Machinists and inspectors need to check surface finish where the part is: on the machine bed, on a large shaft, or just inside a bore. Carrying parts to a laboratory instrument costs them an hour each time. They need a portable surface roughness tester of the contact stylus kind. It stands on the work, takes a reading at the press of a key and shows Ra, Rz, Rq or Rt, also in poor light. The air carries oil mist and dust. The part that touches the surface wears, so users must be able to change it without tools.

We expect to sell 3,000 a year. We are an instrument maker with a toolroom, machine shop, sheet-metal corner and assembly benches. Our regular suppliers cover castings, mouldings, extrusions, springs, grinding, plating, rubber, circuit boards and standard drive parts.

| Need | Target or limit |
|---|---|
| Longest trace | Five 2.5 mm sampling lengths, plus one each for run-up and run-out: 17.5 mm |
| Full cycle at that length | 60 s at most |
| Profile height, peak to valley | 150 µm at least |
| Stylus | ISO 3274, 90°, 5 µm radius; force never above 6 mN |
| Anything else dragged over the work | 0.5 N at most |
| Bores | 15 mm deep, from 6 mm diameter |
| Shafts, without a stand | From 80 mm diameter |
| Uneven support | Stands level with its rear on a surface 10 mm lower; holds that height under a 20 N push |
| Stowed size, everything fitted | 200 x 65 x 55 mm |
| Mass | 500 g at most |
| Work on one charge | 8 h |
| Charging and data | Micro-USB B |
| Our existing accessories | Two M3 threads in the rear wall, 18 mm apart, 27 mm above the work |
| Factory cost | 160 euros at most |

**Design reasoning**

**What the surface is measured against**

The stylus needs a reference that is smoother than the work. One choice is a straight guide inside the case. To read a fine ground surface, that guide must run true to a fraction of a micrometre, which means lapped ways. At 160 euros for the whole instrument I can't pay for them. The other choice is a skid that rides on the work beside the stylus, so that only the difference between the two is measured. An ordinary slide then does: mine has 0.03 mm of play in its bores, which would swamp a skidless reading. I take the skid.

It has a price. My skid has a 48 mm radius, and between ridges 2.5 mm apart it can sink 2.5² / (8 x 48) = 0.016 mm. It follows waviness, and coarse, widely spaced profiles will suffer. Between ridges 0.8 mm apart the figure is under 2 µm.

**Where the pickup goes**

The pickup is 73 mm long without its plug: a 10 mm barrel and a nose standing 22 mm ahead of it. The drive, from the front of its frame to the motor's tail, takes 116.5 mm. In line, with 26 mm for a rear leg and its knob, they come to 215.5 mm before any case walls, and the limit is 200. So the pickup lies in a channel under the drive. That costs height, and there is height to spare. The case is 140 x 57 x 48 mm.

**Sensing 150 µm**

A piezo pickup is cheap, but a 2.5 mm wavelength traced at 0.5 mm/s is a signal of 0.2 Hz, where piezo charge leaks away. I use two coils in ferrite pot cores, one each side of the arm's pivot. Each faces an armature on the arm across 0.3 mm. As one gap opens the other closes, which makes a half bridge. The stylus is 40.3 mm from the pivot and the armatures 11 mm, so 75 µm at the tip moves a gap by 20 µm, or 7%. I expect useful linearity to about 180 µm each way, still to be tested.

The arm is an aluminium tube, 1.2 mm square, on a phosphor bronze leaf that has no play. A coil spring of 0.1 mm wire pushes it down 21 mm ahead of the pivot. Its rate is about 0.021 N/mm, so 0.3 mm of compression gives 6.3 mN there and 6.3 x 21 / 40.3 = 3.3 mN at the tip. The arm's weight adds about half a millinewton. A screw trims the total to 4 mN.

For the bore, the skid is 5.2 mm across, in hard-chromed 440C, on a 3.2 mm stainless nose tube.

**Pressing the skid on the work**

The pickup plugs into a socket that hangs from the slide on a stainless leaf, 0.2 mm thick and 8 mm wide. With 5.3 mm of it free, the leaf gives 3.3 N mm a degree. At the skid, 81 mm away, that is 0.04 N. Formed 4° down (not in the model yet) it presses with 0.16 N, and the pickup's weight adds about 0.1 N. A hinge with a separate spring would need clearance, and clearance lets the pickup wander sideways.

**Moving it 17.5 mm**

A cord on a 6 mm pulley would turn at 1.6 rpm for 0.5 mm/s, far below what a small gear motor does evenly, and it would not hold position. An M4 x 0.5 screw needs 60 rpm to trace and 120 rpm to run out at 1 mm/s. A bought 200 rpm gear motor with an encoder covers both. The thread's slope is only 4%, so friction locks it.

Screws wobble. The nut therefore drives the slide through a 2 mm pin that floats in the nut and passes on the lengthwise push. The slide is brass and rides on a 4 mm hardened shaft. A second shaft stops it rolling, with a sprung PTFE pad taking up the play. The frame's walls leave 18 mm of travel, so the end switches trip 0.25 mm short of each wall. Eccentric cams set the trip points.

The frame could be milled from solid, but over 70% of the block would become chips. An aluminium extrusion already has the plate and both end walls. I saw it into 41.5 mm lengths and ream both walls in one jig, so the shafts come out parallel.

**Standing on the work, and keeping oil out**

The base joins feet, drive and case screws, and it needs a deep channel, screw towers and bosses. Moulded plastic would give under a hand. Zinc die casts all of this with 1.6 mm walls and takes tapping screws directly. It is heavy, but the mass limit allows it and the weight sits low. The front foot is split by the 12.5 mm channel and the rear one has a V of equal width, so both straddle a shaft alike.

The rear leg is two interlocking aluminium extrusions, a plate on the M3 threads and a slider, clamped by a brass knob. The slider reaches 12 mm below the feet.

Eight separate buttons would be eight leaks. One polycarbonate film, 0.25 mm thick with embossed keys, seals the top and covers the joint round the display frame. Below, a cast wall, the drive frame and a steel shutter that travels with the slide close off the pickup's channel.

**Making and assembling 3,000 a year**

This volume pays for moulds for the ABS shell (2 mm walls, drafted sides) and the display frame, and for the base's die. Leaf springs, shutter and light guide are laser cut, which needs no blanking die and asks for one thickness each. Window, films and tape are cut on steel-rule dies. Slide, nut, plug and socket are milled or turned from bar and sheet with stock drills. Motor, coupling, flanged bearings, shafts, switches, LCD, cell and stylus are catalogue items.

The drive is built and run in by itself. Once the front bearing is pressed in, the slide with cams and nut goes between the walls, then come shafts, pad spring, feed screw, rear bearing, coupling, motor and switches, and last the socket from below. It drops into the base on three screws, after the cell. The board lies on the base's posts and towers, located by two pegs, and the shell clamps it with four screws from underneath. The leg follows, and the pickup pushes in from the front.

**Check against the brief**

- Trace: met, 17.5 mm between trip points.
- Cycle: met, 17.5 s out and 35 s back, 52.5 s.
- Profile height: met on paper; the arm's stops allow about 0.5 mm each way. Linearity is to be tested.
- Stylus: an ISO 3274 tip. Leaf and coil spring add about 1.2 mN per 0.1 mm of lift, so 4 mN becomes 4.9 mN at the top of a 150 µm profile. Met on paper there; to be tested. At the arm's stop it would be 10 mN, a miss, so an upper stop at 0.15 mm must be added.
- Skid force: about 0.26 N, and 0.33 N at full lift with the pickup run out. Met.
- Bores: met. The stylus reaches 17.3 mm before the barrel meets the work's face. With the stylus hanging free the nose needs 5.7 mm.
- Shafts: clear as drawn, narrowly. An 80 mm shaft rises 0.49 mm between the feet and the socket hangs at 0.6 mm. Whether 0.11 mm covers the tolerances must be worked out; if not, the socket has to hang higher. Thinner work needs a support.
- Uneven support: 12 mm, met. Holding 20 N is to be tested: 200 N of clamping at a friction of 0.15 gives 30 N, but that asks for a firm grip on an 8 mm knob.
- Stowed size: 181 x 57 x 48.5 mm over the keys, met.
- Mass: 420 g, met.
- Charge: 3.7 V x 0.5 Ah / 0.15 W = 12 h, or about 10 h after losses. Met on paper; to be tested.
- Worn tip: met. Run out, the pickup shows 9.7 mm of barrel to pull by hand.
- Micro-USB B and poor light: the shell has the plug's opening and the LCD a light guide, but the board's socket, LEDs and circuits have yet to be drawn.
- M3 threads: met, 18 mm apart and 27 mm up. The leg uses the threads, so it comes off for other accessories.
- Cost: not costed; quotes must be set against the 160 euros before release. The skid, extruded frame, laser-cut springs and catalogue drive parts serve it.

Two other weak spots remain. The shutter and walls leave gaps of about 0.4 mm and the USB opening has no cover, so the case is not sealed against mist. That stays open: the opening needs a cover, and a mist test must show whether the gaps have to shrink. And each degree that the tester stands out of level changes the skid force by 0.04 N.

design.py (build123d, millimetres) builds the pieces and their assembly, and ends with product, the parts list, where each made piece names the folder of its shop programs. Its other words: bodies: what moves as one, the first standing still; joins: how the copies of a body hold; joints: a tree, each at 0 in the pose drawn; after: joints that move first; holds_by: the pair that keeps a setting, or hand, or load; lifted: off the floor for this move; stops: copies that meet at the end of a range; couples: gears, screws, belts and cables; followers: pushed along until they touch; springs: their two ends; order: each copy with the way it comes from, and how far; show: about six seconds of the product at work; comes_out: pulls right out; along: threaded on before the wire is fixed; flexes: a piece that bends as the hinge; yearly: how many are made in a year; spec: the ratings, loads, sizes and flows of such a product; harnesses: wires and cables with their ends, holds and runs, cut to length. Part 1 of 2:

FILE: design.py
"""Portable surface roughness tester: a motor draws a skidded, inductive stylus pickup over the work."""
from functools import cache
from math import radians, tan

from build123d import *


# ---- Case
LENGTH, WIDTH, HEIGHT, RIM_Z, WALL = 140, 57, 48, 3, 2
CORNER_R, EDGE_R = 4, 3
TOP_L, TOP_NEAR, TOP_FAR = 137, -27, 22.5
BULGE, BULGE_L = 5, 96
PANEL_L, PANEL_NEAR, PANEL_FAR, PANEL_R, PANEL_T = 125, -22, 17.5, 2, 0.25
PANEL_Z = HEIGHT - PANEL_T
CEILING_Z = PANEL_Z - WALL
NOTCH_W, NOTCH_TOP_W, NOTCH_Z = 12.5, 11, 13.5
KEY_L, KEY_W, KEY_H, KEY_R = 8.5, 7, 0.5, 1.5  # pads embossed in the overlay
KEY_RECESS, KEY_RECESS_H, BUTTON_HOLE_D = (29, 25, 2), 0.6, 4.5  # room for the film to flex under each group of four pads
KEY_XS, KEY_YS = (37.5, 51.5), (-11, 0)
KEYS = [(side * x, y) for side in (-1, 1) for x in KEY_XS for y in KEY_YS]  # the last is START
BORDER_L, BORDER_W, VIEW_L, VIEW_W = 51.5, 31, 47, 27.5
BEZEL_STEPS, BEZEL_GAP = [(55.5, 35, 1.1), (52, 31.5, 2.6)], 0.15  # length, width and depth of the display frame's flange and body
WINDOW_L, WINDOW_W, WINDOW_T = 49.3, 28.8, 1.5
CASE_SCREWS = [(-61, -20), (-61, 16), (61, -2), (61, 16)]  # clear of the motor
BOSS_D, PILOT_D, ZINC_PILOT_D = 6, 2.3, 2.7  # for 2.9 tapping screws
USB_X, USB_Z, USB_L, USB_H = 48, 37.2, 12, 9  # opening for a Micro-USB B plug
SEAT_W, SEAT_Z, INSERT_Z, INSERT_YS, INSERT_X, INSERT_D = 34, 41, 27, (-9, 9), 65.7, 4  # M3 accessory holes
BASE_Z, FLOOR_Z, BASE_WALL, BASE_GAP = 2.6, 4.2, 1.6, 0.25
FEET, FOOT_T, FOOT_FLARE = [(-68, 27), (54, 42)], 4, 4  # place and width of each sole
VEE_H = 2.2  # the rear foot straddles round work as the front one does
CHANNEL_Z, CHANNEL_END, CHANNEL_DRAFT, ROOF_END, SIDE_WALL_END, SIDE_WALL_Z = 12, 13, 3, -55.5, -6, 9.5
BAY_X0, BAY_X1, BAY_Y, BAY_FAR, BAY_TOP = -51.5, 26.5, 12, 19, 12.8  # a wall round the channel and the lead's loop, lidded by the drive frame
EXIT_X, EXIT_Y, EXIT_W, EXIT_H = -12, 16.3, 2.8, 1.8  # notch for the pickup lead
LIP_X, LIP_L, LIP_Z, LIP_TIP, LIP_SPAN = -41.5, 7, 1.2, 3.9, 16.6  # catch the barrel when the tester is lifted
TOWER_D, WELL_D, TOWER_TOP_T = 8.6, 6, 2
POSTS, POST_D, PEG_D, PEG_HOLE_D = [(-36, -22.5), (36, -22.5)], 3.2, 1.7, 2  # carry the board under the keys, and locate it

# ---- Electronics
BOARD_L, BOARD_NEAR, BOARD_FAR, BOARD_T, BOARD_TOP, BOARD_R = 130, -24.6, 20.3, 1.6, 40.1, 3
BOARD_Z, BOARD_HOLE_D = BOARD_TOP - BOARD_T, 3.2
TACT_H, KEY_TRAVEL = 8, 0.25
GUIDE_L, GUIDE_W, GUIDE_T, FILM_T, SCORE_W, SCORE_H = 48, 31, 1.5, 0.1, 0.15, 0.3
SCORES = [1 - GUIDE_L / 2 + sum(2.55 * 0.96**n for n in range(k)) for k in range(32)]  # closer together as the LEDs' light fades
BACKLIGHT_T = GUIDE_T + 2 * FILM_T
LCD_L, LCD_W, LCD_T, LCD_ROW_Y, LCD_ROW_PINS, LCD_PITCH, LCD_HOLE_D = 52, 33, 2.8, 17, 12, 2.54, 0.8
LCD_PINS = [(side * LCD_PITCH * ((LCD_ROW_PINS - 1) / 2 - k), side * LCD_ROW_Y) for side in (-1, 1) for k in range(LCD_ROW_PINS)]
CELL_L, CELL_W, CELL_T, CELL_X, CELL_Y, TAPE_T = 37, 25, 6, 42, 0, 1

# ---- Pickup
TIP_X, SKID_L, SKID_D, SKID_R, SKID_CROWN, SKID_BORE_L = -85, 6, 5.2, 48, 2, 3.5
NOSE_L, NOSE_D, NOSE_WALL, NOSE_Z = 22, 3.2, 0.3, SKID_D / 2
BARREL_L, BARREL_D, BARREL_WALL, BARREL_Z, COLLAR_L = 51, 10, 0.5, 5.6, 4
BARREL_X = TIP_X + NOSE_L
PLUG_X, PLUG_D, PLUG_L, PLUG_SPIGOT_L, TONGUE_L, LEAD_IN = BARREL_X + BARREL_L, 8, 7, 2, 3, 0.6
KEY_PIN_X, KEYWAY_END, KEYWAY_W, KEYWAY_H = -9, -9.5, 2.1, 1  # the socket's key enters before the pins do
GLUE = 0.05  # play of a bonded seat
SPIGOT_D = BARREL_D - 2 * BARREL_WALL - GLUE
STYLUS_X, STYLUS_D, STYLUS_HEAD_D, STYLUS_SLOT = -80.3, 0.5, 1.2, 1.7  # ISO 3274 stylus, its cone taller than the arm can fall
ARM_X, ARM_L, ARM_W, ARM_WALL = -81.5, 55.5, 1.2, 0.2
ARM_TOP = NOSE_Z + ARM_W / 2
SPINE_L, SPINE_Z = BARREL_L - PLUG_SPIGOT_L, 5.2  # the pickup frame and its flat underside
FORCE_X, FORCE_WIRE, FORCE_D, FORCE_FITTED, FORCE_FREE, FORCE_COILS = -61, 0.1, 1.3, 4, 4.3, 24  # 4 mN at the tip
FORCE_GUIDE_D, FORCE_THREAD_L = 1.5, 4.2  # a hole in the nose keeps the spring's foot on the arm
PIVOT_X, PIVOT_SCREW_X = -40, -35.5
COIL_XS = (PIVOT_X - 11, PIVOT_X + 11)  # a half bridge: one air gap opens as the other closes
CORE_D, CORE_H, CORE_BORE, POLE_D, POLE_L, CORE_SLOT, COIL_D, COIL_L = 6, 3, 4.4, 2, 2.2, 1.6, 4.3, 2
ARMATURE_T, AIR_GAP = 0.8, 0.3  # each core is bonded while it rests on a shim, with skid and stylus on a flat
CORE_Z, CORE_SEAT_D = ARM_TOP + ARMATURE_T + AIR_GAP, CORE_D + 2 * GLUE
PIN_D, PIN_L, PIN_X, PINS, SOLDER_HOLE_D = 1, 18, -19.5, [(-1.8, -1.7), (1.8, -1.7), (0, 0.9)], 4  # carrier, signal and earth

# ---- Gear motor, from its data sheet
N20_W = 12  # width
N20_H = 10  # thickness over the flats
N20_GEARS = 9  # gearbox length
N20_CAN = 15  # motor length behind the gearbox
N20_BACK = 32  # length behind the front, encoder included
N20_SHAFT = 3  # shaft diameter
N20_FLAT = 2.5  # shaft over its flat
N20_SHAFT_L = 10  # shaft length from the front
N20_BOSS = 4  # boss round the shaft, diameter
N20_BOSS_H = 0.8  # boss height
N20_APART = 9  # the two M1.6 threads, centre to centre

# ---- End switch, from its data sheet
MICRO_L = 12.8  # case length
MICRO_H = 6.5  # case height
MICRO_T = 5.8  # case thickness
MICRO_BELOW = 1.5  # mounting holes above the case's foot
MICRO_PITCH = 6.5  # between the mounting holes
MICRO_HOLE = 2  # mounting hole
MICRO_PX = -1.5  # plunger from the middle, along x
MICRO_PD = 1.6  # plunger diameter
MICRO_TX = [-5.08, 0, 5.08]  # terminals along x
MICRO_TERM_W = 1.2  # terminal width
MICRO_TERM_L = 3.5  # terminal length
MICRO_TERM_T = 0.5  # terminal thickness
MICRO_FREE = 5.9  # actuator's top at rest, above the holes

# ---- Drive
STROKE, OVERTRAVEL, PARKED = 17.5, 0.25, 1
AXIS_Z, SHAFT_D, SUB_Y, SCREW_Y = 22, 4, 13, -13
BLOCK_X, BLOCK_L, BLOCK_W, BLOCK_Z, BLOCK_H = -9, 28, 14, 17, 9.5
RELIEF_L, RELIEF_W, RELIEF_R, JAW_L, JAW_Y = 16, 5, 2.2, 10, 16
TRAVEL = STROKE + 2 * OVERTRAVEL
REAR_X = BLOCK_X + BLOCK_L / 2 + PARKED
FRONT_X = REAR_X - BLOCK_L - TRAVEL
FRAME_X0, FRAME_X1, FRAME_NEAR, FRAME_W, FRAME_Z, FRAME_T, END_T, END_TOP = -55, 27.5, -20, 41.5, 13, 3, 5, 29
PLATE_TOP, END_XS = FRAME_Z + FRAME_T, (FRONT_X - END_T / 2, REAR_X + END_T / 2)
SLOT_X0, SLOT_X1, SLOT_W, SLOT_R = -30, 5.9, 14, 2.5
FRAME_SCREWS, FRAME_HOLE_D = [(BAY_X0, -BAY_Y), (BAY_X0, BAY_Y), (24, 16.5)], 3.2
TIE_X, TIE_Y = -17, 14.8  # hole for the pickup lead's cable tie
BEARING_BORE, BEARING_D, BEARING_W, FLANGE_D, FLANGE_T, RING_D = 3, 7, 3, 8.1, 0.8, 4.3  # F683ZZ
BEARING_SEAT_D, SEAT_MOUTH_D, JOURNAL_D = BEARING_D - 0.01, 7.3, BEARING_BORE - 0.02  # N7 seats; the journals slide in with retaining compound
FEED_X, FEED_L, FEED_D, FEED_PITCH, FEED_THREAD_L = -48.3, 64.3, 4, 0.5, 34.5  # M4 x 0.5
JOURNAL_LS, CLIP_GROOVE_D, CLIP_GROOVE_W, CLIP_T, FLAT_L, FLAT_DEPTH = (5.5, 7.5), 2.3, 0.65, 0.6, 3.7, 0.5  # DIN 6799 2.3
BEARING_XS, SHIM_D, SHIM_T = (FRONT_X - END_T - FLANGE_T, REAR_X + END_T + FLANGE_T), 5, 0.5
CLIP_X = BEARING_XS[0] - SHIM_T  # the front inner ring lies between the screw's shoulder and the clip's shim
NUT_X, NUT_D, NUT_L, LINK_HOLE_L = -14.5, 10, 8, 2.4
DOWEL_D, DOWEL_SEAT_D, LINK_L, LINK_Y = 2, 1.98, 6, -10.2
COUPLING_X, COUPLING_D, COUPLING_L, HUB_L, TENON_W, TENON_H = BEARING_XS[1] + SHIM_T, 8, 11, 4, 2, 1.1
MOTOR_X = 29.5
BRACKET_T, BRACKET_R, BRACKET_YS, BRACKET_FOOT, BRACKET_H = 1, 1, (-20.5, 3.5), 10, 12
BOSS_HOLE_D, MOTOR_HOLE_D = 4.2, 1.8
BRACKET_SCREWS = [(22.5, -6), (22.5, 0)]
SWITCH_Y, PLUNGER_PRESS = 6.5, 0.65
SWITCH_SCREWS = [(x, SWITCH_Y + side * MICRO_PITCH / 2) for x in END_XS for side in (-1, 1)]
SHAFT_SCREWS = [(x, y) for x in END_XS for y in (0, SUB_Y)]
CAM_D, CAM_H, CAM_HOLE_D, CAM_THROW, TOMMY_D = 5, 6.5, 2.1, 0.5, 1.5  # eccentrics set where each switch trips; a tommy bar holds them for clamping
TRIP_X, TRIP_Y = BLOCK_L / 2 + END_T / 2 - MICRO_FREE + PLUNGER_PRESS - CAM_D / 2, SWITCH_Y + MICRO_PX
CAM_SCREWS = [(side * TRIP_X, TRIP_Y - CAM_THROW) for side in (-1, 1)]
SOCKET_L, SOCKET_TOP, SOCKET_SCREW_X, FUNNEL_RISE = 11, 14.8, -6, 1
LUG_L, LUG_W, LUG_H, LUG_Z = 13, 3, 4, 9.7  # the pickup lead is tied to this lug
LUG_TIE_X, LUG_NOTCH_W, LUG_NOTCH_H = 8.5, 3.5, 1.5  # the cable tie lies in this notch, clear of the shutter
LEAF_X, LEAF_W, TAB_X, TAB_L, TAB_W = -3.5, 8, 1.9, 4, 12
FENCE_GAP, FENCE_H = LEAF_W + 0.1, 0.6
GROOVE_W, GROOVE_H = 6, 0.8  # the skid spring's tab butts on this groove's wall, which aims the pickup
GROOVE_X, CLAMP_SCREWS = TAB_X + (TAB_L - GROOVE_W) / 2, [(TAB_X, -3.9), (TAB_X, 3.9)]
SHUTTER_T, SHUTTER_LAP, SHUTTER_GAP, SPACER_D, SPACER_L = 0.3, 1.2, 0.4, 3.5, 5  # covers the frame's slot over the whole stroke
PRELOAD_SCREWS, PRELOAD_Y, PRELOAD_W = [(-2.4, 4.5), (2.4, 4.5)], 9.8, 9
PAD_L, PAD_W, PAD_T = 8, 4.5, 1
CONTACT_D, CONTACT_L, CONTACT_TAIL, CONTACT_FLANGE_T, SEAT_L = 1.9, 4.2, 1.5, 0.3, PLUG_L + 0.5
# Cranked leaves: thickness, inner radius, angle, rise, lower flat, upper flat
SKID_LEAF = dict(t=0.2, r=1, angle=45, rise=BLOCK_Z + GROOVE_H - SOCKET_TOP - 0.2, lower=8.3, upper=2.6)
PRELOAD_LEAF = dict(t=0.1, r=0.5, angle=45, rise=BLOCK_Z + BLOCK_H - AXIS_Z - SHAFT_D / 2 - PAD_T, lower=5.7, upper=6)
PIVOT_LEAF = dict(t=0.1, r=0.3, angle=90, rise=SPINE_Z - ARM_TOP - 0.1, lower=4, upper=6.5)
PIVOT_W, PIVOT_TAB_W, PIVOT_TAB_L = 2, 4, 4

# ---- Leg
LEG_X, LEG_W, LEG_H, LEG_T, LEG_PLAY = LENGTH / 2, 43, 41, 11, 0.3
LEG_FLANGE_T, LEG_NECK_T, LEG_PLATE_T, LEG_NECK_W, LEG_HEAD_W = 3, 6, 8.5, 35, 38
LEG_TRAVEL, LEG_SLOT_W, LEG_BORE_D, LEG_BORE_L = 15, 4.5, 6, 3.2
KNOB_Y, KNOB_Z, KNOB_D, KNOB_L, KNOB_TEETH = -14.5, 14, 8, 15, 18
KNOB_MODULE = KNOB_D / (KNOB_TEETH + 2)  # the straight knurl is hobbed
KNOB_THREAD, KNOB_SHANK_L = 4, 9  # M4

UP, DOWN = (Align.CENTER, Align.CENTER, Align.MIN), (Align.CENTER, Align.CENTER, Align.MAX)
CUT = Mode.SUBTRACT


def along_x(x, y=0, z=0, way=1):
    """A place whose z runs along the tester and whose y points up."""
    return Location(Plane((x, y, z), x_dir=(0, way, 0), z_dir=(way, 0, 0)))


def turned(*points):
    """A solid of revolution about z, from its (r, z) outline."""
    with BuildPart() as part:
        with BuildSketch(Plane.XZ):
            Polygon(*points, align=None)
        revolve(axis=Axis.Z)
    return part.part


def plan(length, near, far, bulge, radius):
    """An outline from above: a rounded rectangle whose far side swells beside the display."""
    x, end = length / 2, BULGE_L / 2
    with BuildSketch() as outline:
        with BuildLine():
            Polyline((-end, far), (-x, far), (-x, near), (x, near), (x, far), (end, far))
            for s in (-1, 1):
                Bezier((s * end, far), (s * 0.75 * end, far), (s * 0.5 * end, far + bulge), (0, far + bulge))
        make_face()
        fillet([v for v in outline.vertices() if abs(v.X) > end + 1], radius)
    return outline.sketch


# ================================================================ Case
@cache
def case_body(inset, top):
    """The case as a solid, set in from its skin."""
    with BuildPart() as body:
        with BuildSketch(Plane.XY.offset(RIM_Z)):
            add(plan(LENGTH - 2 * inset, inset - WIDTH / 2, WIDTH / 2 - inset, 0, CORNER_R - inset))
        with BuildSketch(Plane.XY.offset(top)):
            add(plan(TOP_L - 2 * inset, TOP_NEAR + inset, TOP_FAR - inset, BULGE, CORNER_R - inset))
        loft(ruled=True)
        fillet(body.edges().group_by(Axis.Z)[-1], EDGE_R - inset)
    return body.part


def pickup_notch():
    with BuildPart() as notch:
        with BuildSketch(Plane.YZ.offset(-LENGTH / 2 - 3)) as arch:
            Polygon((-NOTCH_W / 2, RIM_Z), (NOTCH_W / 2, RIM_Z), (NOTCH_TOP_W / 2, NOTCH_Z), (-NOTCH_TOP_W / 2, NOTCH_Z), align=None)
            fillet(arch.vertices().group_by(Axis.Y)[-1], 2)
        extrude(amount=8)
    return notch.part


def usb_opening(length):
    with BuildPart() as opening:
        with BuildSketch(Plane.XZ.offset(-BOARD_FAR)):
            with Locations((USB_X, USB_Z)):
                RectangleRounded(USB_L, USB_H, 2)
        extrude(amount=-length, taper=-1)
    return opening.part


def leg_seat():
    """An upright face for the leg on the drafted rear wall"""
    with BuildSketch() as seat:
        Polygon((-SEAT_W / 2, RIM_Z), (SEAT_W / 2, RIM_Z), (SEAT_W / 2 - 2, SEAT_Z), (2 - SEAT_W / 2, SEAT_Z), align=None)
    return seat.sketch


def make_shell():
    with BuildPart() as shell:
        add(case_body(0, HEIGHT))
        with BuildSketch(Plane.YZ.offset(LEG_X)):
            add(leg_seat())
        extrude(amount=-WALL)
        add(case_body(WALL, CEILING_Z), mode=CUT)
        with BuildSketch(Plane.XY.offset(BOARD_TOP)):
            with Locations(*CASE_SCREWS):
                Circle(BOSS_D / 2)
        extrude(amount=CEILING_Z - BOARD_TOP + 0.5, taper=-1)
        fillet([e for e in shell.edges(Select.LAST).filter_by(GeomType.CIRCLE) if abs(e.center().Z - CEILING_Z) < 0.01], 0.5)
        with Locations(*[(x, y, BOARD_TOP) for x, y in CASE_SCREWS]):
            Cylinder(PILOT_D / 2, 6.4, align=UP, mode=CUT)
        with BuildSketch(Plane.XY.offset(INSERT_Z - 4)):  # pads behind the inserts
            with Locations(*[(INSERT_X + 1.2, y) for y in INSERT_YS]):
                Rectangle(2.4, 8)
        extrude(amount=CEILING_Z - INSERT_Z + 4.2, taper=-0.6)
        with Locations(*[along_x(LEG_X, y, INSERT_Z) for y in INSERT_YS]):
            Cylinder(INSERT_D / 2, 5, align=DOWN, mode=CUT)
        with BuildSketch(Plane.XY.offset(HEIGHT)):  # recess for the overlay
            add(plan(PANEL_L + 0.4, PANEL_NEAR - 0.2, PANEL_FAR + 0.2, BULGE, PANEL_R + 0.2))
        extrude(amount=-PANEL_T, mode=CUT)
        with BuildSketch(Plane.XY.offset(CEILING_Z)):  # ledge for the display frame
            RectangleRounded(*[size + WALL for size in BEZEL_STEPS[0][:2]], 2)
        extrude(amount=-0.6, taper=5)
        for length, width, depth in BEZEL_STEPS:
            with BuildSketch(Plane.XY.offset(PANEL_Z)):
                RectangleRounded(length + 2 * BEZEL_GAP, width + 2 * BEZEL_GAP, 1)
            extrude(amount=-depth, mode=CUT)
        with BuildSketch(Plane.XY.offset(PANEL_Z)):
            with Locations(*[(side * sum(KEY_XS) / 2, sum(KEY_YS) / 2) for side in (-1, 1)]):
                RectangleRounded(*KEY_RECESS)
        extrude(amount=-KEY_RECESS_H, mode=CUT)
        with Locations(*[(x, y, PANEL_Z) for x, y in KEYS]):
            Hole(BUTTON_HOLE_D / 2, WALL)
        add([pickup_notch(), usb_opening(8)], mode=CUT)
    return shell.part


def channel(grow=0):
    """The pickup's channel, open to the front and the underside"""
    with BuildPart() as room:
        with BuildSketch():
            with Locations((CHANNEL_END, 0)):
                RectangleRounded(LENGTH / 2 + CHANNEL_END + 5, NOTCH_W + 2 * grow, 2, align=(Align.MAX, Align.CENTER))
        extrude(amount=CHANNEL_Z + grow, taper=CHANNEL_DRAFT)
        fillet(room.edges().group_by(Axis.Z)[-1], 0.5 + grow / 2)
    return room.part


def lip_room():
    """A gap in the channel's walls, through which the upper die forms the lips."""
    with BuildPart() as room:
        with BuildSketch(Plane.XY.offset(LIP_Z)):
            with Locations((LIP_X, 0)):
                RectangleRounded(LIP_L, LIP_SPAN, 0.5)
        extrude(amount=CHANNEL_Z, taper=-CHANNEL_DRAFT)
    return room.part


def lips():
    tip_z = LIP_Z + 0.4
    with BuildPart() as pair:
        with BuildSketch(Plane.YZ.offset(LIP_X)):
            Polygon((LIP_TIP, LIP_Z), (LIP_SPAN, LIP_Z), (LIP_SPAN, FLOOR_Z), (LIP_TIP + FLOOR_Z - tip_z, FLOOR_Z), (LIP_TIP, tip_z), align=None)
            mirror(about=Plane.YZ)
        extrude(amount=LIP_L, both=True)
        add(lip_room(), mode=Mode.INTERSECT)
    return pair.part


def wells():
    with BuildPart() as room:
        with BuildSketch(Plane.XY.offset(BOARD_Z - TOWER_TOP_T)):
            with Locations(*CASE_SCREWS):
                Circle(WELL_D / 2)
        extrude(amount=TOWER_TOP_T - BOARD_Z, taper=-1)
    return room.part


def bay_wall():
    """Shuts the channel off from the inside of the case"""
    with BuildSketch() as middle:
        Polygon((BAY_X0, -BAY_Y), (BAY_X1, -BAY_Y), (BAY_X1, BAY_FAR), (EXIT_X, BAY_FAR), (EXIT_X, BAY_Y), (BAY_X0, BAY_Y), align=None)
        fillet(middle.vertices(), 1.5)
    with BuildPart() as wall:
        for side, mode in ((1, Mode.ADD), (-1, CUT)):
            with BuildSketch(Plane.XY.offset(BAY_TOP)):
                add(middle.sketch)
                offset(amount=side * BASE_WALL / 2)
            extrude(amount=FLOOR_Z - BAY_TOP, taper=-side, mode=mode)
        with BuildSketch(Plane.XY.offset(FLOOR_Z)):
            add(middle.sketch)
            offset(amount=2)
        extrude(amount=-1)
        fillet([e for e in wall.edges().filter_by_position(Axis.Z, FLOOR_Z - 0.01, FLOOR_Z + 0.01) if e.is_interior], 0.5)
        with BuildSketch(Plane.YZ.offset(EXIT_X)):
            with Locations((EXIT_Y, BAY_TOP)):
                Trapezoid(EXIT_W, EXIT_H, 85, rotation=180, align=(Align.CENTER, Align.MIN))
        extrude(amount=BASE_WALL, both=True, mode=CUT)
    return wall.part


def make_base():
    inset = WALL + BASE_GAP
    with BuildPart() as base:
        with BuildSketch(Plane.XY.offset(BASE_Z)):
            RectangleRounded(LENGTH - 2 * inset, WIDTH - 2 * inset, CORNER_R - 1.5)
        extrude(amount=FLOOR_Z - BASE_Z, taper=3)
        for x, sole in FEET:  # the channel splits the front foot in two
            with BuildSketch(Plane.XY.offset(BASE_Z)):
                with Locations((x, 0)):
                    Rectangle(FOOT_T + 0.8, sole + 2 * FOOT_FLARE)
            with BuildSketch():
                with Locations((x, 0)):
                    Rectangle(FOOT_T, sole)
            loft()
        fillet(base.edges(Select.LAST).group_by(Axis.Z)[-1].filter_by(Axis.Y), 0.5)
        with BuildSketch(Plane.YZ.offset(FEET[1][0])):
            Polygon((-NOTCH_W / 2, 0), (NOTCH_W / 2, 0), (0, VEE_H), align=None)
        extrude(amount=FOOT_T, both=True, mode=CUT)
        with BuildSketch(Plane.XY.offset(FLOOR_Z)):  # channel walls
            with Locations((1 + inset - LENGTH / 2, 0)):
                RectangleRounded(SIDE_WALL_END + LENGTH / 2 - inset - 1, NOTCH_W + 2 * BASE_WALL - 0.4, 0.8, align=(Align.MIN, Align.CENTER))
        extrude(amount=CHANNEL_Z + BASE_WALL - FLOOR_Z, taper=CHANNEL_DRAFT)
        fillet(base.edges(Select.LAST).group_by(Axis.Z)[0], 0.5)
        with BuildSketch(Plane.XY.offset(FLOOR_Z)):  # their mouth stands close behind the shell's notch
            with Locations((0.1 + inset - LENGTH / 2, 0)):
                Rectangle(2 * BASE_WALL, NOTCH_W + 2, align=(Align.MIN, Align.CENTER))
        extrude(amount=CHANNEL_Z + BASE_WALL - FLOOR_Z, taper=2)
        for x, z in ((ROOF_END, BAY_TOP), (BAY_X0, SIDE_WALL_Z)):  # walls and roof step down under the drive frame
            with BuildSketch(Plane.XY.offset(z)):
                with Locations((x, 0)):
                    Rectangle(LENGTH / 2, WIDTH / 2, align=(Align.MIN, Align.CENTER))
            extrude(amount=5, taper=-CHANNEL_DRAFT, mode=CUT)
        for places, d, top in ((CASE_SCREWS, TOWER_D, BOARD_Z), (POSTS, POST_D, BOARD_Z), (FRAME_SCREWS, BOSS_D, FRAME_Z)):
            with BuildSketch(Plane.XY.offset(top)):
                with Locations(*places):
                    Circle(d / 2)
            extrude(amount=FLOOR_Z - top, taper=-1)
            roots = [e for e in base.edges(Select.LAST).filter_by(GeomType.CIRCLE) if abs(e.center().Z - FLOOR_Z) < 0.01]
            fillet(roots, 0.5)
        with BuildSketch(Plane.XY.offset(BOARD_Z)):
            with Locations(*POSTS):
                Circle(PEG_D / 2)
        extrude(amount=BOARD_T, taper=3)
        add(bay_wall())
        add([channel(), wells(), lip_room()], mode=CUT)
        add(lips())
        with Locations(*[(x, y, BOARD_Z) for x, y in CASE_SCREWS]):
            Cylinder(BOARD_HOLE_D / 2, TOWER_TOP_T, align=DOWN, mode=CUT)
        with BuildSketch(Plane.XY.offset(FRAME_Z)):
            with Locations(*FRAME_SCREWS):
                Circle(ZINC_PILOT_D / 2)
        extrude(amount=-7.2, taper=0.75, mode=CUT)
    return base.part


def overlay_blank():
    with BuildSketch() as blank:
        add(plan(PANEL_L, PANEL_NEAR, PANEL_FAR, BULGE, PANEL_R))
        RectangleRounded(BORDER_L, BORDER_W, 1, mode=CUT)
    return blank.sketch


def key_pad():
    with BuildPart() as pad:
        for z, flare in ((0, KEY_H), (KEY_H, 0)):
            with BuildSketch(Plane.XY.offset(z)):
                RectangleRounded(KEY_L + 2 * flare, KEY_W + 2 * flare, KEY_R + flare)
        loft()
    return pad.part


def make_overlay():
    """One film seals the keys and the joint round the display frame."""
    pad = key_pad()
    with BuildPart() as overlay:
        extrude(overlay_blank(), PANEL_T, dir=(0, 0, 1))
        for z, mode in ((PANEL_T, Mode.ADD), (0, CUT)):
            with Locations(*[(x, y, z) for x, y in KEYS]):
                add(pad, mode=mode)
    return overlay.part


def make_display_frame():
    with BuildPart() as frame:
        for length, width, depth in BEZEL_STEPS:
            with BuildSketch():
                RectangleRounded(length, width, 1)
            extrude(amount=-depth, taper=1)
        with BuildSketch():
            RectangleRounded(VIEW_L, VIEW_W, 0.5)
        extrude(amount=-depth, taper=1, mode=CUT)
        with BuildSketch():
            RectangleRounded(WINDOW_L + 0.3, WINDOW_W + 0.3, 0.6)
        extrude(amount=-WINDOW_T, taper=1, mode=CUT)
    return frame.part


def plate(length, width, thickness, radius):
    with BuildPart() as part:
        with BuildSketch():
            RectangleRounded(length, width, radius)
        extrude(amount=thickness)
    return part.part


def make_window():
    return plate(WINDOW_L, WINDOW_W, WINDOW_T, 0.5)


def make_light_guide():
    """Its scored face lies on the reflector, and turns the light up through the diffuser."""
    with BuildPart() as guide:
        add(plate(GUIDE_L, GUIDE_W, GUIDE_T, 0.5))
        with Locations(*[(x, 0, GUIDE_T) for x in SCORES]):
            Box(SCORE_W, WINDOW_W, SCORE_H, align=DOWN, mode=CUT)
    return guide.part


def make_backlight_film():
    return plate(GUIDE_L, GUIDE_W, FILM_T, 0.5)


def make_cell_tape():
    return plate(CELL_W + 1, CELL_L + 2, TAPE_T, 1)


def make_main_board():
    with BuildPart() as board:
        with BuildSketch():
            with Locations((0, (BOARD_NEAR + BOARD_FAR) / 2)):
                RectangleRounded(BOARD_L, BOARD_FAR - BOARD_NEAR, BOARD_R)
            for places, d in ((CASE_SCREWS, BOARD_HOLE_D), (POSTS, PEG_HOLE_D), (LCD_PINS, LCD_HOLE_D)):
                with Locations(*places):
                    Circle(d / 2, mode=CUT)
        extrude(amount=BOARD_T)
    return board.part


# ================================================================ Drive
def frame_section():
    """The extrusion, as (x, z) corners: a plate with two end walls."""
    walls = [p for x in END_XS[::-1] for p in ((x + END_T / 2, PLATE_TOP), (x + END_T / 2, END_TOP), (x - END_T / 2, END_TOP), (x - END_T / 2, PLATE_TOP))]
    return [(FRAME_X0, FRAME_Z), (FRAME_X1, FRAME_Z), (FRAME_X1, PLATE_TOP), *walls, (FRAME_X0, PLATE_TOP)]


def make_drive_frame():
    with BuildPart() as frame:
        with BuildSketch(Plane.XZ.offset(-FRAME_NEAR)):
            Polygon(*frame_section(), align=None)
        extrude(amount=-FRAME_W)
        with BuildSketch(Plane.XY.offset(FRAME_Z)):
            with Locations(((SLOT_X0 + SLOT_X1) / 2, 0)):
                RectangleRounded(SLOT_X1 - SLOT_X0, SLOT_W, SLOT_R)
            with Locations(*FRAME_SCREWS, (TIE_X, TIE_Y)):
                Circle(FRAME_HOLE_D / 2)
            with Locations(*BRACKET_SCREWS):
                Circle(1)
        extrude(amount=FRAME_T, mode=CUT)
        with Locations(*[along_x(0, y, AXIS_Z) for y in (0, SUB_Y)]):
            Hole(SHAFT_D / 2)
        with Locations(along_x(FRONT_X - END_T, SCREW_Y, AXIS_Z, -1), along_x(REAR_X + END_T, SCREW_Y, AXIS_Z)):
            CounterSinkHole(BEARING_SEAT_D / 2, SEAT_MOUTH_D / 2, END_T, 90)
        for places, depth in ((SHAFT_SCREWS, END_TOP - AXIS_Z), (SWITCH_SCREWS, 5)):  # M2
            with Locations(*[(x, y, END_TOP) for x, y in places]):
                Cylinder(1, depth, align=DOWN, mode=CUT)
    return frame.part


def block_outline():
    with BuildSketch() as outline:
        Rectangle(BLOCK_L, BLOCK_W)
        Rectangle(JAW_L, JAW_Y, align=(Align.CENTER, Align.MIN))
        fillet([v for v in outline.vertices() if abs(v.X) < JAW_L and v.Y == BLOCK_W / 2], 3.5)
    return outline.sketch


def make_slide_block():
    axis = AXIS_Z - BLOCK_Z
    with BuildPart() as block:
        with BuildSketch():
            add(block_outline())
            RectangleRounded(RELIEF_L, RELIEF_W, RELIEF_R, mode=CUT)  # leaves two short bores, far apart
        extrude(amount=BLOCK_H)
        with Locations((0, BLOCK_W / 2, axis - SHAFT_D / 2)):  # the jaw runs under the sub shaft
            Box(BLOCK_L, JAW_Y, BLOCK_H, align=(Align.CENTER, Align.MIN, Align.MIN), mode=CUT)
        with Locations(along_x(0, 0, axis)):
            Cylinder((SHAFT_D + 0.03) / 2, BLOCK_L, mode=CUT)
        with Locations(Location((NUT_X - BLOCK_X, 0, axis), (90, 0, 0))):
            Cylinder(DOWEL_SEAT_D / 2, BLOCK_W / 2, align=UP, mode=CUT)
        with Locations(*[(x, y, BLOCK_H) for x, y in PRELOAD_SCREWS + CAM_SCREWS]):  # M2
            Cylinder(1, 4.6, align=DOWN, mode=CUT)
        with Locations((GROOVE_X - BLOCK_X, 0)):
            Box(GROOVE_W, 2 * JAW_Y, GROOVE_H, align=UP, mode=CUT)
        with Locations(*[(x - BLOCK_X, y, GROOVE_H) for x, y in CLAMP_SCREWS]):  # M2
            Cylinder(1, 3.5, align=UP, mode=CUT)
    return block.part


def make_trip_cam():
    with BuildPart() as cam:
        Cylinder(CAM_D / 2, CAM_H, align=UP)
        with Locations((0, -CAM_THROW)):
            Hole(CAM_HOLE_D / 2)
        with Locations(Location((0, 0, CAM_H / 2), (-90, 0, 0))):
            Cylinder(TOMMY_D / 2, CAM_D, align=UP, mode=CUT)
    return cam.part


def make_feed_screw():
    r, j, (front, rear), groove = FEED_D / 2, JOURNAL_D / 2, JOURNAL_LS, CLIP_X - FEED_X
    with BuildPart() as screw:
        add(turned((0, 1), (0.6, 0), (j - 0.2, 0), (j, 0.2), (j, front), (r - 0.35, front), (r, front + 0.35), (r, FEED_L - rear),
                   (j, FEED_L - rear), (j, FEED_L - 0.2), (j - 0.2, FEED_L), (0, FEED_L)))
        with BuildSketch(Plane.XY.offset(groove)):
            Circle(r)
            Circle(CLIP_GROOVE_D / 2, mode=CUT)
        extrude(amount=-CLIP_GROOVE_W, mode=CUT)
        with Locations((0, BEARING_BORE / 2 - FLAT_DEPTH, FEED_L)):  # flat for the coupling's screw
            Box(FEED_D, FEED_D, FLAT_L, align=(Align.CENTER, Align.MIN, Align.MAX), mode=CUT)
    return screw.part


def make_feed_nut():
    with BuildPart() as nut:
        Cylinder(NUT_D / 2, NUT_L)
        chamfer(nut.edges().sort_by(Axis.Z)[-1], 0.3)
        Cylinder(FEED_D / 2, NUT_L, mode=CUT)
        with Locations(Location((NUT_D / 2, 0, 0), (0, 90, 0))):  # the link pin floats in this hole
            Cylinder((DOWEL_D + 0.05) / 2, LINK_HOLE_L, align=DOWN, mode=CUT)
    return nut.part


def make_motor_bracket():
    t, (y0, y1) = BRACKET_T, BRACKET_YS
    with BuildPart() as bracket:
        with BuildSketch(Plane.XZ.offset(-y0)) as section:
            Polygon((-BRACKET_FOOT, 0), (0, 0), (0, BRACKET_H), (-t, BRACKET_H), (-t, t), (-BRACKET_FOOT, t), align=None)
            fillet(section.vertices().sort_by_distance((0, 0))[0], BRACKET_R + t)
            fillet(section.vertices().sort_by_distance((-t, t))[0], BRACKET_R)
        extrude(amount=y0 - y1)
        with Locations(along_x(0, SCREW_Y, AXIS_Z - PLATE_TOP)):
            Hole(BOSS_HOLE_D / 2, t)
            with GridLocations(N20_APART, 0, 2, 1):
                Hole(MOTOR_HOLE_D / 2, t)
        with Locations(*[(x - MOTOR_X, y, t) for x, y in BRACKET_SCREWS]):
            Hole(1.2, t)
    return bracket.part


def cranked_leaf(width, t, r, angle, rise, lower, upper):
    """A strip along x with a lower and an upper flat; its underside leaves z = 0 at x = 0."""
    run, back = rise * tan(radians(90 - angle)), t * tan(radians(angle / 2))
    corners = [(0, 0), (run, rise), (run - back, rise + t), (-back, t)]
    with BuildPart() as leaf:
        with BuildSketch(Plane.XZ) as section:
            Polygon((-lower, 0), *corners[:2], (run + upper, rise), (run + upper, rise + t), *corners[2:], (-lower, t), align=None)
            for corner, radius in zip(corners, (r + t, r, r + t, r)):
                fillet(section.vertices().sort_by_distance(corner)[0], radius)
        extrude(amount=width / 2, both=True)
    return leaf.part


SKID_LEAF_HOLES = [(x - LEAF_X, y) for x, y in [(SOCKET_SCREW_X, 0), *CLAMP_SCREWS]]
PRELOAD_LEAF_HOLES = [(PRELOAD_Y - y, x) for x, y in PRELOAD_SCREWS]


def make_skid_spring():
    with BuildPart() as spring:
        add(cranked_leaf(LEAF_W, **SKID_LEAF))
        with Locations((TAB_X - LEAF_X, 0, SKID_LEAF["rise"])):
            Box(TAB_L, TAB_W, SKID_LEAF["t"], align=UP)
        with Locations(*SKID_LEAF_HOLES):
            Hole(1.1)
    return spring.part


def make_preload_spring():
    with BuildPart() as spring:
        add(cranked_leaf(PRELOAD_W, **PRELOAD_LEAF))
        with Locations(*PRELOAD_LEAF_HOLES):
            Hole(1.1)
    return spring.part


def make_slide_pad():
    return plate(PAD_L, PAD_W, PAD_T, 0.5)


def make_shutter():
    with BuildPart() as shutter:
        with BuildSketch():
            with Locations((SLOT_X0 - PARKED - SHUTTER_LAP, 0)):
                RectangleRounded(SLOT_X1 - SLOT_X0 + TRAVEL + 2 * SHUTTER_LAP, SLOT_W + 2 * SHUTTER_LAP, 2, align=(Align.MIN, Align.CENTER))
            with Locations((PLUG_X + SOCKET_L / 2, 0)):
                RectangleRounded(SOCKET_L + 2 * SHUTTER_GAP, BARREL_D + 2 * SHUTTER_GAP, SHUTTER_GAP, mode=CUT)
            with Locations(*CLAMP_SCREWS):
                Circle(1.1, mode=CUT)
        extrude(amount=SHUTTER_T)
    return shutter.part


def socket_outline():
    with BuildSketch() as outline:
        Circle(BARREL_D / 2)
        Rectangle(BARREL_D, SOCKET_TOP + FENCE_H - BARREL_Z, align=(Align.CENTER, Align.MIN))
    return outline.sketch


def make_socket():
    mouth = PLUG_D / 2 + LEAD_IN
    with BuildPart() as socket:
        extrude(socket_outline(), SOCKET_L)
        with Locations((0, SOCKET_TOP - BARREL_Z)):  # the skid spring lies between two fences
            Box(FENCE_GAP, FENCE_H, SOCKET_L, align=(Align.CENTER, Align.MIN, Align.MIN), mode=CUT)
        Cylinder(PLUG_D / 2, SEAT_L, align=UP, mode=CUT)
        with Locations((0, 0), (0, FUNNEL_RISE)):
            Cone(mouth, 0, mouth, align=UP, mode=CUT)
        with Locations(*PINS):
            Hole(CONTACT_D / 2)
        with Locations((0, LUG_Z - BARREL_Z, SOCKET_L)):
            Box(LUG_W, LUG_H, LUG_L, align=UP)
        with Locations((0, LUG_Z + (LUG_H - LUG_NOTCH_H) / 2 - BARREL_Z, LUG_TIE_X - PLUG_X)):
            Box(LUG_W, LUG_NOTCH_H, LUG_NOTCH_W, mode=CUT)
        for x, d in ((KEY_PIN_X, DOWEL_SEAT_D), (SOCKET_SCREW_X, 2)):  # key pin, M2
            with Locations(Location((0, 0, x - PLUG_X), (-90, 0, 0))):
                Cylinder(d / 2, SOCKET_TOP, align=UP, mode=CUT)
    return socket.part


# ================================================================ Pickup
def tube(d, wall, length):
    return turned((d / 2 - wall, 0), (d / 2, 0), (d / 2, length), (d / 2 - wall, length))


def make_barrel():
    return tube(BARREL_D, BARREL_WALL, BARREL_L - COLLAR_L)


NOSE_X = TIP_X + SKID_L - SKID_BORE_L
NOSE_TUBE_L = BARREL_X + COLLAR_L - NOSE_X


def make_nose():
    with BuildPart() as nose:
        add(tube(NOSE_D, NOSE_WALL, NOSE_TUBE_L))
        with Locations(Location((0, 0, STYLUS_X - NOSE_X), (90, 0, 0))):
            Hole(STYLUS_SLOT / 2)
        with Locations(Location((0, 0, FORCE_X - NOSE_X), (-90, 0, 0))):
            Cylinder(FORCE_GUIDE_D / 2, NOSE_D, align=UP, mode=CUT)
    return nose.part


def crown(z):
    """The skid's sole as (r, z); it touches the work well ahead of the stylus slot."""
    return SKID_D / 2 - (z - SKID_CROWN) ** 2 / (2 * SKID_R), z


def make_skid():
    with BuildPart() as skid:
        with BuildSketch(Plane.XZ):
            with BuildLine():
                Polyline(crown(0), (0, 0), (0, SKID_L), crown(SKID_L))
                ThreePointArc(crown(0), crown(SKID_CROWN), crown(SKID_L))
            make_face()
        revolve(axis=Axis.Z)
        with Locations((0, 0, SKID_L)):
            Hole((NOSE_D + GLUE) / 2, SKID_BORE_L)
        with BuildSketch(Plane.XZ):  # slips over the stylus, and shows as a notch on top
            with Locations((0, SKID_L)):
                SlotCenterPoint((0, 0), (0, STYLUS_X - TIP_X - SKID_L), STYLUS_SLOT)
        extrude(amount=SKID_D, both=True, mode=CUT)
    return skid.part


def make_pickup_frame():
    flat = SPINE_Z - BARREL_Z
    with BuildPart() as frame:
        Cylinder(BARREL_D / 2, COLLAR_L, align=UP)
        Cylinder(SPIGOT_D / 2, SPINE_L, align=UP)
        with Locations((0, flat, COLLAR_L)):
            Box(BARREL_D, BARREL_D, SPINE_L, align=(Align.CENTER, Align.MAX, Align.MIN), mode=CUT)
        with Locations((0, NOSE_Z - BARREL_Z)):
            Hole((NOSE_D + GLUE) / 2)
        for x, d in ((PIVOT_SCREW_X, 1.6), (PIN_X, SOLDER_HOLE_D), *[(x, CORE_SEAT_D) for x in COIL_XS]):
            with Locations(Location((0, 0, x - BARREL_X), (90, 0, 0))):
                Hole(d / 2)
        with Locations(Location((0, BARREL_D / 2, FORCE_X - BARREL_X), (-90, 0, 0))):  # M2, over the spring's bore
            CounterBoreHole(0.8, 1, FORCE_THREAD_L, BARREL_Z + BARREL_D / 2 - NOSE_Z)
        with Locations((*PINS[2], SPINE_L)):
            Hole((PIN_D + GLUE) / 2, BARREL_X + SPINE_L - PIN_X)
    return frame.part


def make_stylus_arm():
    with BuildPart() as arm:
        with BuildSketch():
            Rectangle(ARM_W, ARM_W)
            Rectangle(ARM_W - 2 * ARM_WALL, ARM_W - 2 * ARM_WALL, mode=CUT)
        extrude(amount=ARM_L)
        with Locations(Location((0, 0, STYLUS_X - ARM_X), (90, 0, 0))):
            Hole((STYLUS_D + GLUE) / 2)
    return arm.part


def make_pivot_spring():
    with BuildPart() as spring:
        add(cranked_leaf(PIVOT_W, **PIVOT_LEAF))
        with Locations((PIVOT_SCREW_X - PIVOT_X, 0, PIVOT_LEAF["rise"])):
            Box(PIVOT_TAB_L, PIVOT_TAB_W, PIVOT_LEAF["t"], align=UP)
            Hole(0.9)
    return spring.part


def make_force_spring():
    return tube(FORCE_D, FORCE_WIRE, FORCE_FITTED)


def make_coil_core():
    """Half a pot core, open toward its armature."""
    with BuildPart() as core:
        Cylinder(CORE_D / 2, CORE_H, align=UP)
        with BuildSketch():
            Circle(CORE_BORE / 2)
            Rectangle(CORE_D, CORE_SLOT, align=(Align.MIN, Align.CENTER))
            Circle(POLE_D / 2, mode=CUT)
        extrude(amount=POLE_L, mode=CUT)
    return core.part


def make_coil():
    return tube(COIL_D, (COIL_D - POLE_D - GLUE) / 2, COIL_L)


def make_armature():
    with BuildPart() as armature:
        Cylinder(CORE_D / 2, ARMATURE_T, align=UP)
    return armature.part


def plug_outline():
    r, end = (PLUG_D - 0.03) / 2, -PLUG_SPIGOT_L - TONGUE_L  # slides into the socket, whose contacts hold it
    return [(0, end), (SPIGOT_D / 2, end), (SPIGOT_D / 2, 0), (r, 0), (r, PLUG_L - LEAD_IN), (r - LEAD_IN, PLUG_L), (0, PLUG_L)]


def make_plug():
    with BuildPart() as plug:
        add(turned(*plug_outline()))
        with Locations((0, SPINE_Z - BARREL_Z, -PLUG_SPIGOT_L)):  # this step seats on the frame's end and flat, square to the stylus
            Box(BARREL_D, BARREL_D, TONGUE_L, align=(Align.CENTER, Align.MIN, Align.MAX), mode=CUT)
        with BuildSketch(Plane.XZ.offset(-PLUG_D / 2)):
            SlotCenterPoint((0, PLUG_L), (0, KEYWAY_END - PLUG_X), KEYWAY_W)
        extrude(amount=KEYWAY_H, mode=CUT)
        with Locations(*PINS):
            Hole((PIN_D + GLUE) / 2)
    return plug.part


# ================================================================ Leg
def mirrored(half):
    return half + [(x, -y) for x, y in half[::-1]]


def leg_plate_section():
    w, neck, head = LEG_W / 2, LEG_NECK_W / 2, LEG_HEAD_W / 2
    return mirrored([(0, -w), (LEG_FLANGE_T, -w), (LEG_FLANGE_T, -neck), (LEG_NECK_T, -neck), (LEG_NECK_T, -head), (LEG_PLATE_T, -head)])


def leg_slider_section():
    w, neck, head = LEG_W / 2, LEG_NECK_W / 2 + LEG_PLAY, LEG_HEAD_W / 2 + LEG_PLAY
    front, lip = LEG_FLANGE_T + LEG_PLAY, LEG_NECK_T - LEG_PLAY
    return mirrored([(LEG_PLATE_T, -head), (lip, -head), (lip, -neck), (front, -neck), (front, -w), (LEG_T, -w)])


def make_leg_plate():
    with BuildPart() as leg:
        with BuildSketch():
            Polygon(*leg_plate_section(), align=None)
        extrude(amount=LEG_H)
        with Locations(*[along_x(LEG_PLATE_T, y, INSERT_Z - RIM_Z) for y in INSERT_YS]):
            CounterBoreHole(1.7, LEG_BORE_D / 2, LEG_BORE_L)
        with Locations(along_x(LEG_PLATE_T, KNOB_Y, KNOB_Z - RIM_Z)):
            Hole(KNOB_THREAD / 2)
    return leg.part


def leg_slot():
    """Seen from behind; its ends meet the knob's shank."""
    with BuildSketch() as slot:
        with Locations((KNOB_Y, KNOB_Z - RIM_Z + LEG_TRAVEL / 2)):
            SlotOverall(LEG_TRAVEL + KNOB_THREAD + 0.1, LEG_SLOT_W, rotation=90)
    return slot.sketch


def make_leg_slider():
    with BuildPart() as slider:
        with BuildSketch():
            Polygon(*leg_slider_section(), align=None)
        extrude(amount=LEG_H)
        with BuildSketch(Plane.YZ.offset(LEG_PLATE_T)):
            add(leg_slot())
        extrude(amount=LEG_T, mode=CUT)
    return slider.part


def make_knob():
    r, t, depth = KNOB_D / 2, KNOB_THREAD / 2, 2.25 * KNOB_MODULE
    with BuildPart() as knob:
        add(turned((0, -KNOB_SHANK_L), (t - 0.5, -KNOB_SHANK_L), (t, 0.5 - KNOB_SHANK_L), (t, 0), (r - depth, 0), (r, 0.5), (r, KNOB_L - 0.5), (r - 0.5, KNOB_L), (0, KNOB_L)))
        with BuildSketch():  # straight serrations
            with PolarLocations(r, KNOB_TEETH, start_angle=180 / KNOB_TEETH):
                Polygon((-depth, -0.18), (0, -0.5), (0, 0.5), (-depth, 0.18), align=None)
        extrude(amount=KNOB_L, mode=CUT)
    return knob.part


# ================================================================ Bought parts
def make_screw(d, length, head_d, head_h, socket=0):
    """A pan head with a cross recess or, with socket, a cap screw."""
    with BuildPart() as screw:
        Cylinder(head_d / 2, head_h, align=UP)
        fillet(screw.edges().sort_by(Axis.Z)[-1], 0.2 if socket else head_h / 2)
        Cylinder(d / 2, length, align=DOWN)
        with BuildSketch(Plane.XY.offset(head_h)):
            if socket:
                RegularPolygon(socket / 2, 6, major_radius=False)
            else:
                Rectangle(d, d / 4)
                Rectangle(d / 4, d)
        extrude(amount=-head_h / 2, mode=CUT)
    return screw.part


def make_set_screw(length):
    with BuildPart() as screw:
        add(turned((0, -length), (0.75, -length), (1, 0.25 - length), (1, 0), (0, 0)))
        with BuildSketch():
            RegularPolygon(0.45, 6, major_radius=False)
        extrude(amount=-1.2, mode=CUT)
    return screw.part


def make_pin(d, length):
    c = d / 10
    return turned((0, 0), (d / 2 - c, 0), (d / 2, c), (d / 2, length - c), (d / 2 - c, length), (0, length))


def make_e_clip():
    with BuildPart() as clip:
        add(tube(6, (6 - CLIP_GROOVE_D) / 2, CLIP_T))
        Box(1.9, 4, CLIP_T, align=(Align.CENTER, Align.MAX, Align.MIN), mode=CUT)
    return clip.part


def make_outer_ring():
    r, flange, bore, race = BEARING_D / 2, FLANGE_D / 2, 3.1, RING_D / 2 + 0.05
    return turned((bore, 0), (flange, 0), (flange, FLANGE_T), (r, FLANGE_T), (r, BEARING_W), (bore, BEARING_W),
                  (bore, BEARING_W - 0.3), (race, BEARING_W - 0.3), (race, 0.3), (bore, 0.3))


def make_coupling_hub():
    with BuildPart() as hub:
        Cylinder(COUPLING_D / 2, HUB_L + TENON_H, align=UP)
        with Locations((0, 0, HUB_L)), GridLocations(COUPLING_D + TENON_W, 0, 2, 1):
            Box(COUPLING_D, COUPLING_D, TENON_H, align=UP, mode=CUT)
        Cylinder(N20_SHAFT / 2, HUB_L - 0.1, align=UP, mode=CUT)
        with Locations(Location((0, 0, HUB_L / 2), (-90, 0, 0))):  # M2
            Cylinder(1, COUPLING_D, align=UP, mode=CUT)
    return hub.part


def make_coupling_disc():
    with BuildPart() as disc:
        Cylinder(COUPLING_D / 2, COUPLING_L - 2 * HUB_L)
        with Locations(*[Location((0, 0, side * (COUPLING_L / 2 - HUB_L)), (0, 0, turn)) for side, turn in ((-1, 0), (1, 90))]):
            Box(TENON_W, COUPLING_D, 2 * TENON_H, mode=CUT)
    return disc.part


def make_n20_motor():
    end = -N20_GEARS - N20_CAN
    top = Align.CENTER, Align.CENTER, Align.MAX
    with BuildPart() as motor:
        Box(N20_W, N20_H, 1.5, align=top)  # front plate
        with Locations((0, 0, -N20_GEARS + 1)):
            Box(N20_W, N20_H, 1, align=top)
        with Locations((N20_W / 2 - 1.1, 1.1 - N20_H / 2, -0.5), (1.1 - N20_W / 2, N20_H / 2 - 1.1, -0.5)):
            Cylinder(1, N20_GEARS - 1, align=top)  # posts between the plates
        with Locations((-1.8, -1.8, 0.8 - N20_GEARS)):
            Cylinder(2.9, 3.2, align=(Align.CENTER, Align.CENTER, Align.MIN))  # a middle gear
        Cylinder(N20_BOSS / 2, N20_BOSS_H, align=(Align.CENTER, Align.CENTER, Align.MIN))
        Cylinder(N20_SHAFT / 2 + 0.03, 4, mode=Mode.SUBTRACT)
        with Locations((-N20_APART / 2, 0, 0), (N20_APART / 2, 0, 0)):
            Cylinder(0.8, 4, mode=Mode.SUBTRACT)
        with BuildSketch(Plane.XY.offset(-N20_GEARS)):
            Circle(N20_W / 2)
            Rectangle(N20_W + 1, N20_H, mode=Mode.INTERSECT)
        extrude(amount=-N20_CAN)
        with Locations((0, 0, end)):
            Cylinder(2.5, 1, align=top)  # rear bearing
        with Locations((-4, 0, end), (4, 0, end)):
            Box(0.4, 1.8, 3, align=top)  # terminals
        with Locations((0, 0, end - 2)):
            Box(N20_W, N20_H, 1, align=top)  # encoder board
            Cylinder(0.5, 4, align=top)
        with Locations((0, 0, -N20_BACK)):
            Cylinder(3.8, 3, align=UP)  # magnet
    return motor.part

def make_n20_shaft():
    with BuildPart() as shaft:
        with Locations((0, 0, -4.5)):
            Cylinder(N20_SHAFT / 2, N20_SHAFT_L + 4.5, align=(Align.CENTER, Align.CENTER, Align.MIN))
        with Locations((0, N20_FLAT - N20_SHAFT / 2, N20_BOSS_H + 0.2)):
            Box(N20_SHAFT, N20_SHAFT, N20_SHAFT_L, align=(Align.CENTER, Align.MIN, Align.MIN), mode=Mode.SUBTRACT)
        with BuildSketch(Plane.XY.offset(-4.5)):
            Circle(3.3)
            with PolarLocations(3.5, 22):
                Rectangle(0.9, 0.5)  # teeth of the last gear
        extrude(amount=2.8)
    return shaft.part


def make_micro_case():
    top = MICRO_H - MICRO_BELOW
    with BuildPart() as case:
        with Locations((0, top - MICRO_H / 2, MICRO_T / 2)):
            Box(MICRO_L, MICRO_H, MICRO_T)
        chamfer(case.edges().filter_by(Axis.Z), 0.4)
        with Locations((-MICRO_PITCH / 2, 0, MICRO_T / 2), (MICRO_PITCH / 2, 0, MICRO_T / 2)):
            Cylinder(MICRO_HOLE / 2, MICRO_T, mode=Mode.SUBTRACT)
        with Locations(Location((MICRO_PX, top - 1, MICRO_T / 2), (90, 0, 0))):
            Cylinder(MICRO_PD / 2 + 0.05, 2.4, mode=Mode.SUBTRACT)  # the plunger's guide
        with BuildSketch(Plane.XY.offset(MICRO_T - 1.2)):
            with Locations((0, top - MICRO_H / 2)):
                Rectangle(MICRO_L, MICRO_H)
                Rectangle(MICRO_L - 0.4, MICRO_H - 0.4, mode=Mode.SUBTRACT)
        extrude(amount=0.15, mode=Mode.SUBTRACT)  # joint of case and cover
    return case.part


def make_micro_plunger():
    foot = MICRO_H - MICRO_BELOW - 1.2
    with BuildPart() as plunger:
        with Locations(Location((MICRO_PX, (MICRO_FREE + foot) / 2, MICRO_T / 2), (90, 0, 0))):
            Cylinder(MICRO_PD / 2, MICRO_FREE - foot)
        fillet(plunger.edges().group_by(Axis.Y)[-1], MICRO_PD / 5)
    return plunger.part


def make_micro_terminal():
    with BuildPart() as tab:
        with Locations((0, -MICRO_BELOW - MICRO_TERM_L / 2, MICRO_T / 2)):
            Box(MICRO_TERM_T, MICRO_TERM_L, MICRO_TERM_W)
    return tab.part


def make_key_switch():
    with BuildPart() as switch:
        Box(6, 6, 3.5, align=UP)
        with GridLocations(7.5, 4.5, 2, 2):
            Box(1.5, 0.7, 0.3, align=UP)  # terminals
        with Locations((0, 0, 3.5)):
            Hole(1.8, 0.8 + KEY_TRAVEL)
    return switch.part


def make_key_stem():
    return turned((0, 2.7), (1.75, 2.7), (1.75, 3.8), (1.5, TACT_H), (0, TACT_H))


def make_lcd():
    with BuildPart() as lcd:
        Box(LCD_L, LCD_W, LCD_T / 2, align=UP)
        Box(LCD_L, LCD_W - 4, LCD_T, align=UP)
        with Locations(*[(x, y, 1.7) for x, y in LCD_PINS]):
            Box(1.2, 1.6, 1.7, align=DOWN)  # clips
            Box(0.6, 0.4, 1.7 + BACKLIGHT_T + BOARD_T + 1, align=DOWN)
    return lcd.part


def make_cell():
    with BuildPart() as cell:
        Box(CELL_W, CELL_L, CELL_T, align=UP)
        fillet(cell.edges().filter_by(Axis.Y), 1.5)
    return cell.part


def make_contact():
    """A knurled receptacle whose inner spring grips a 1 mm pin; its flange takes the plug's push."""
    r, grip, mouth = CONTACT_D / 2 + 0.04, PIN_D / 2 - 0.04, -CONTACT_FLANGE_T
    return turned((grip, 0), (grip + 0.3, mouth), (r + 0.2, mouth), (r + 0.2, 0), (r, 0), (r, CONTACT_L), (0.4, CONTACT_L), (0.4, CONTACT_L + CONTACT_TAIL),
                  (0, CONTACT_L + CONTACT_TAIL), (0, CONTACT_L - 0.8), (grip, CONTACT_L - 0.8))
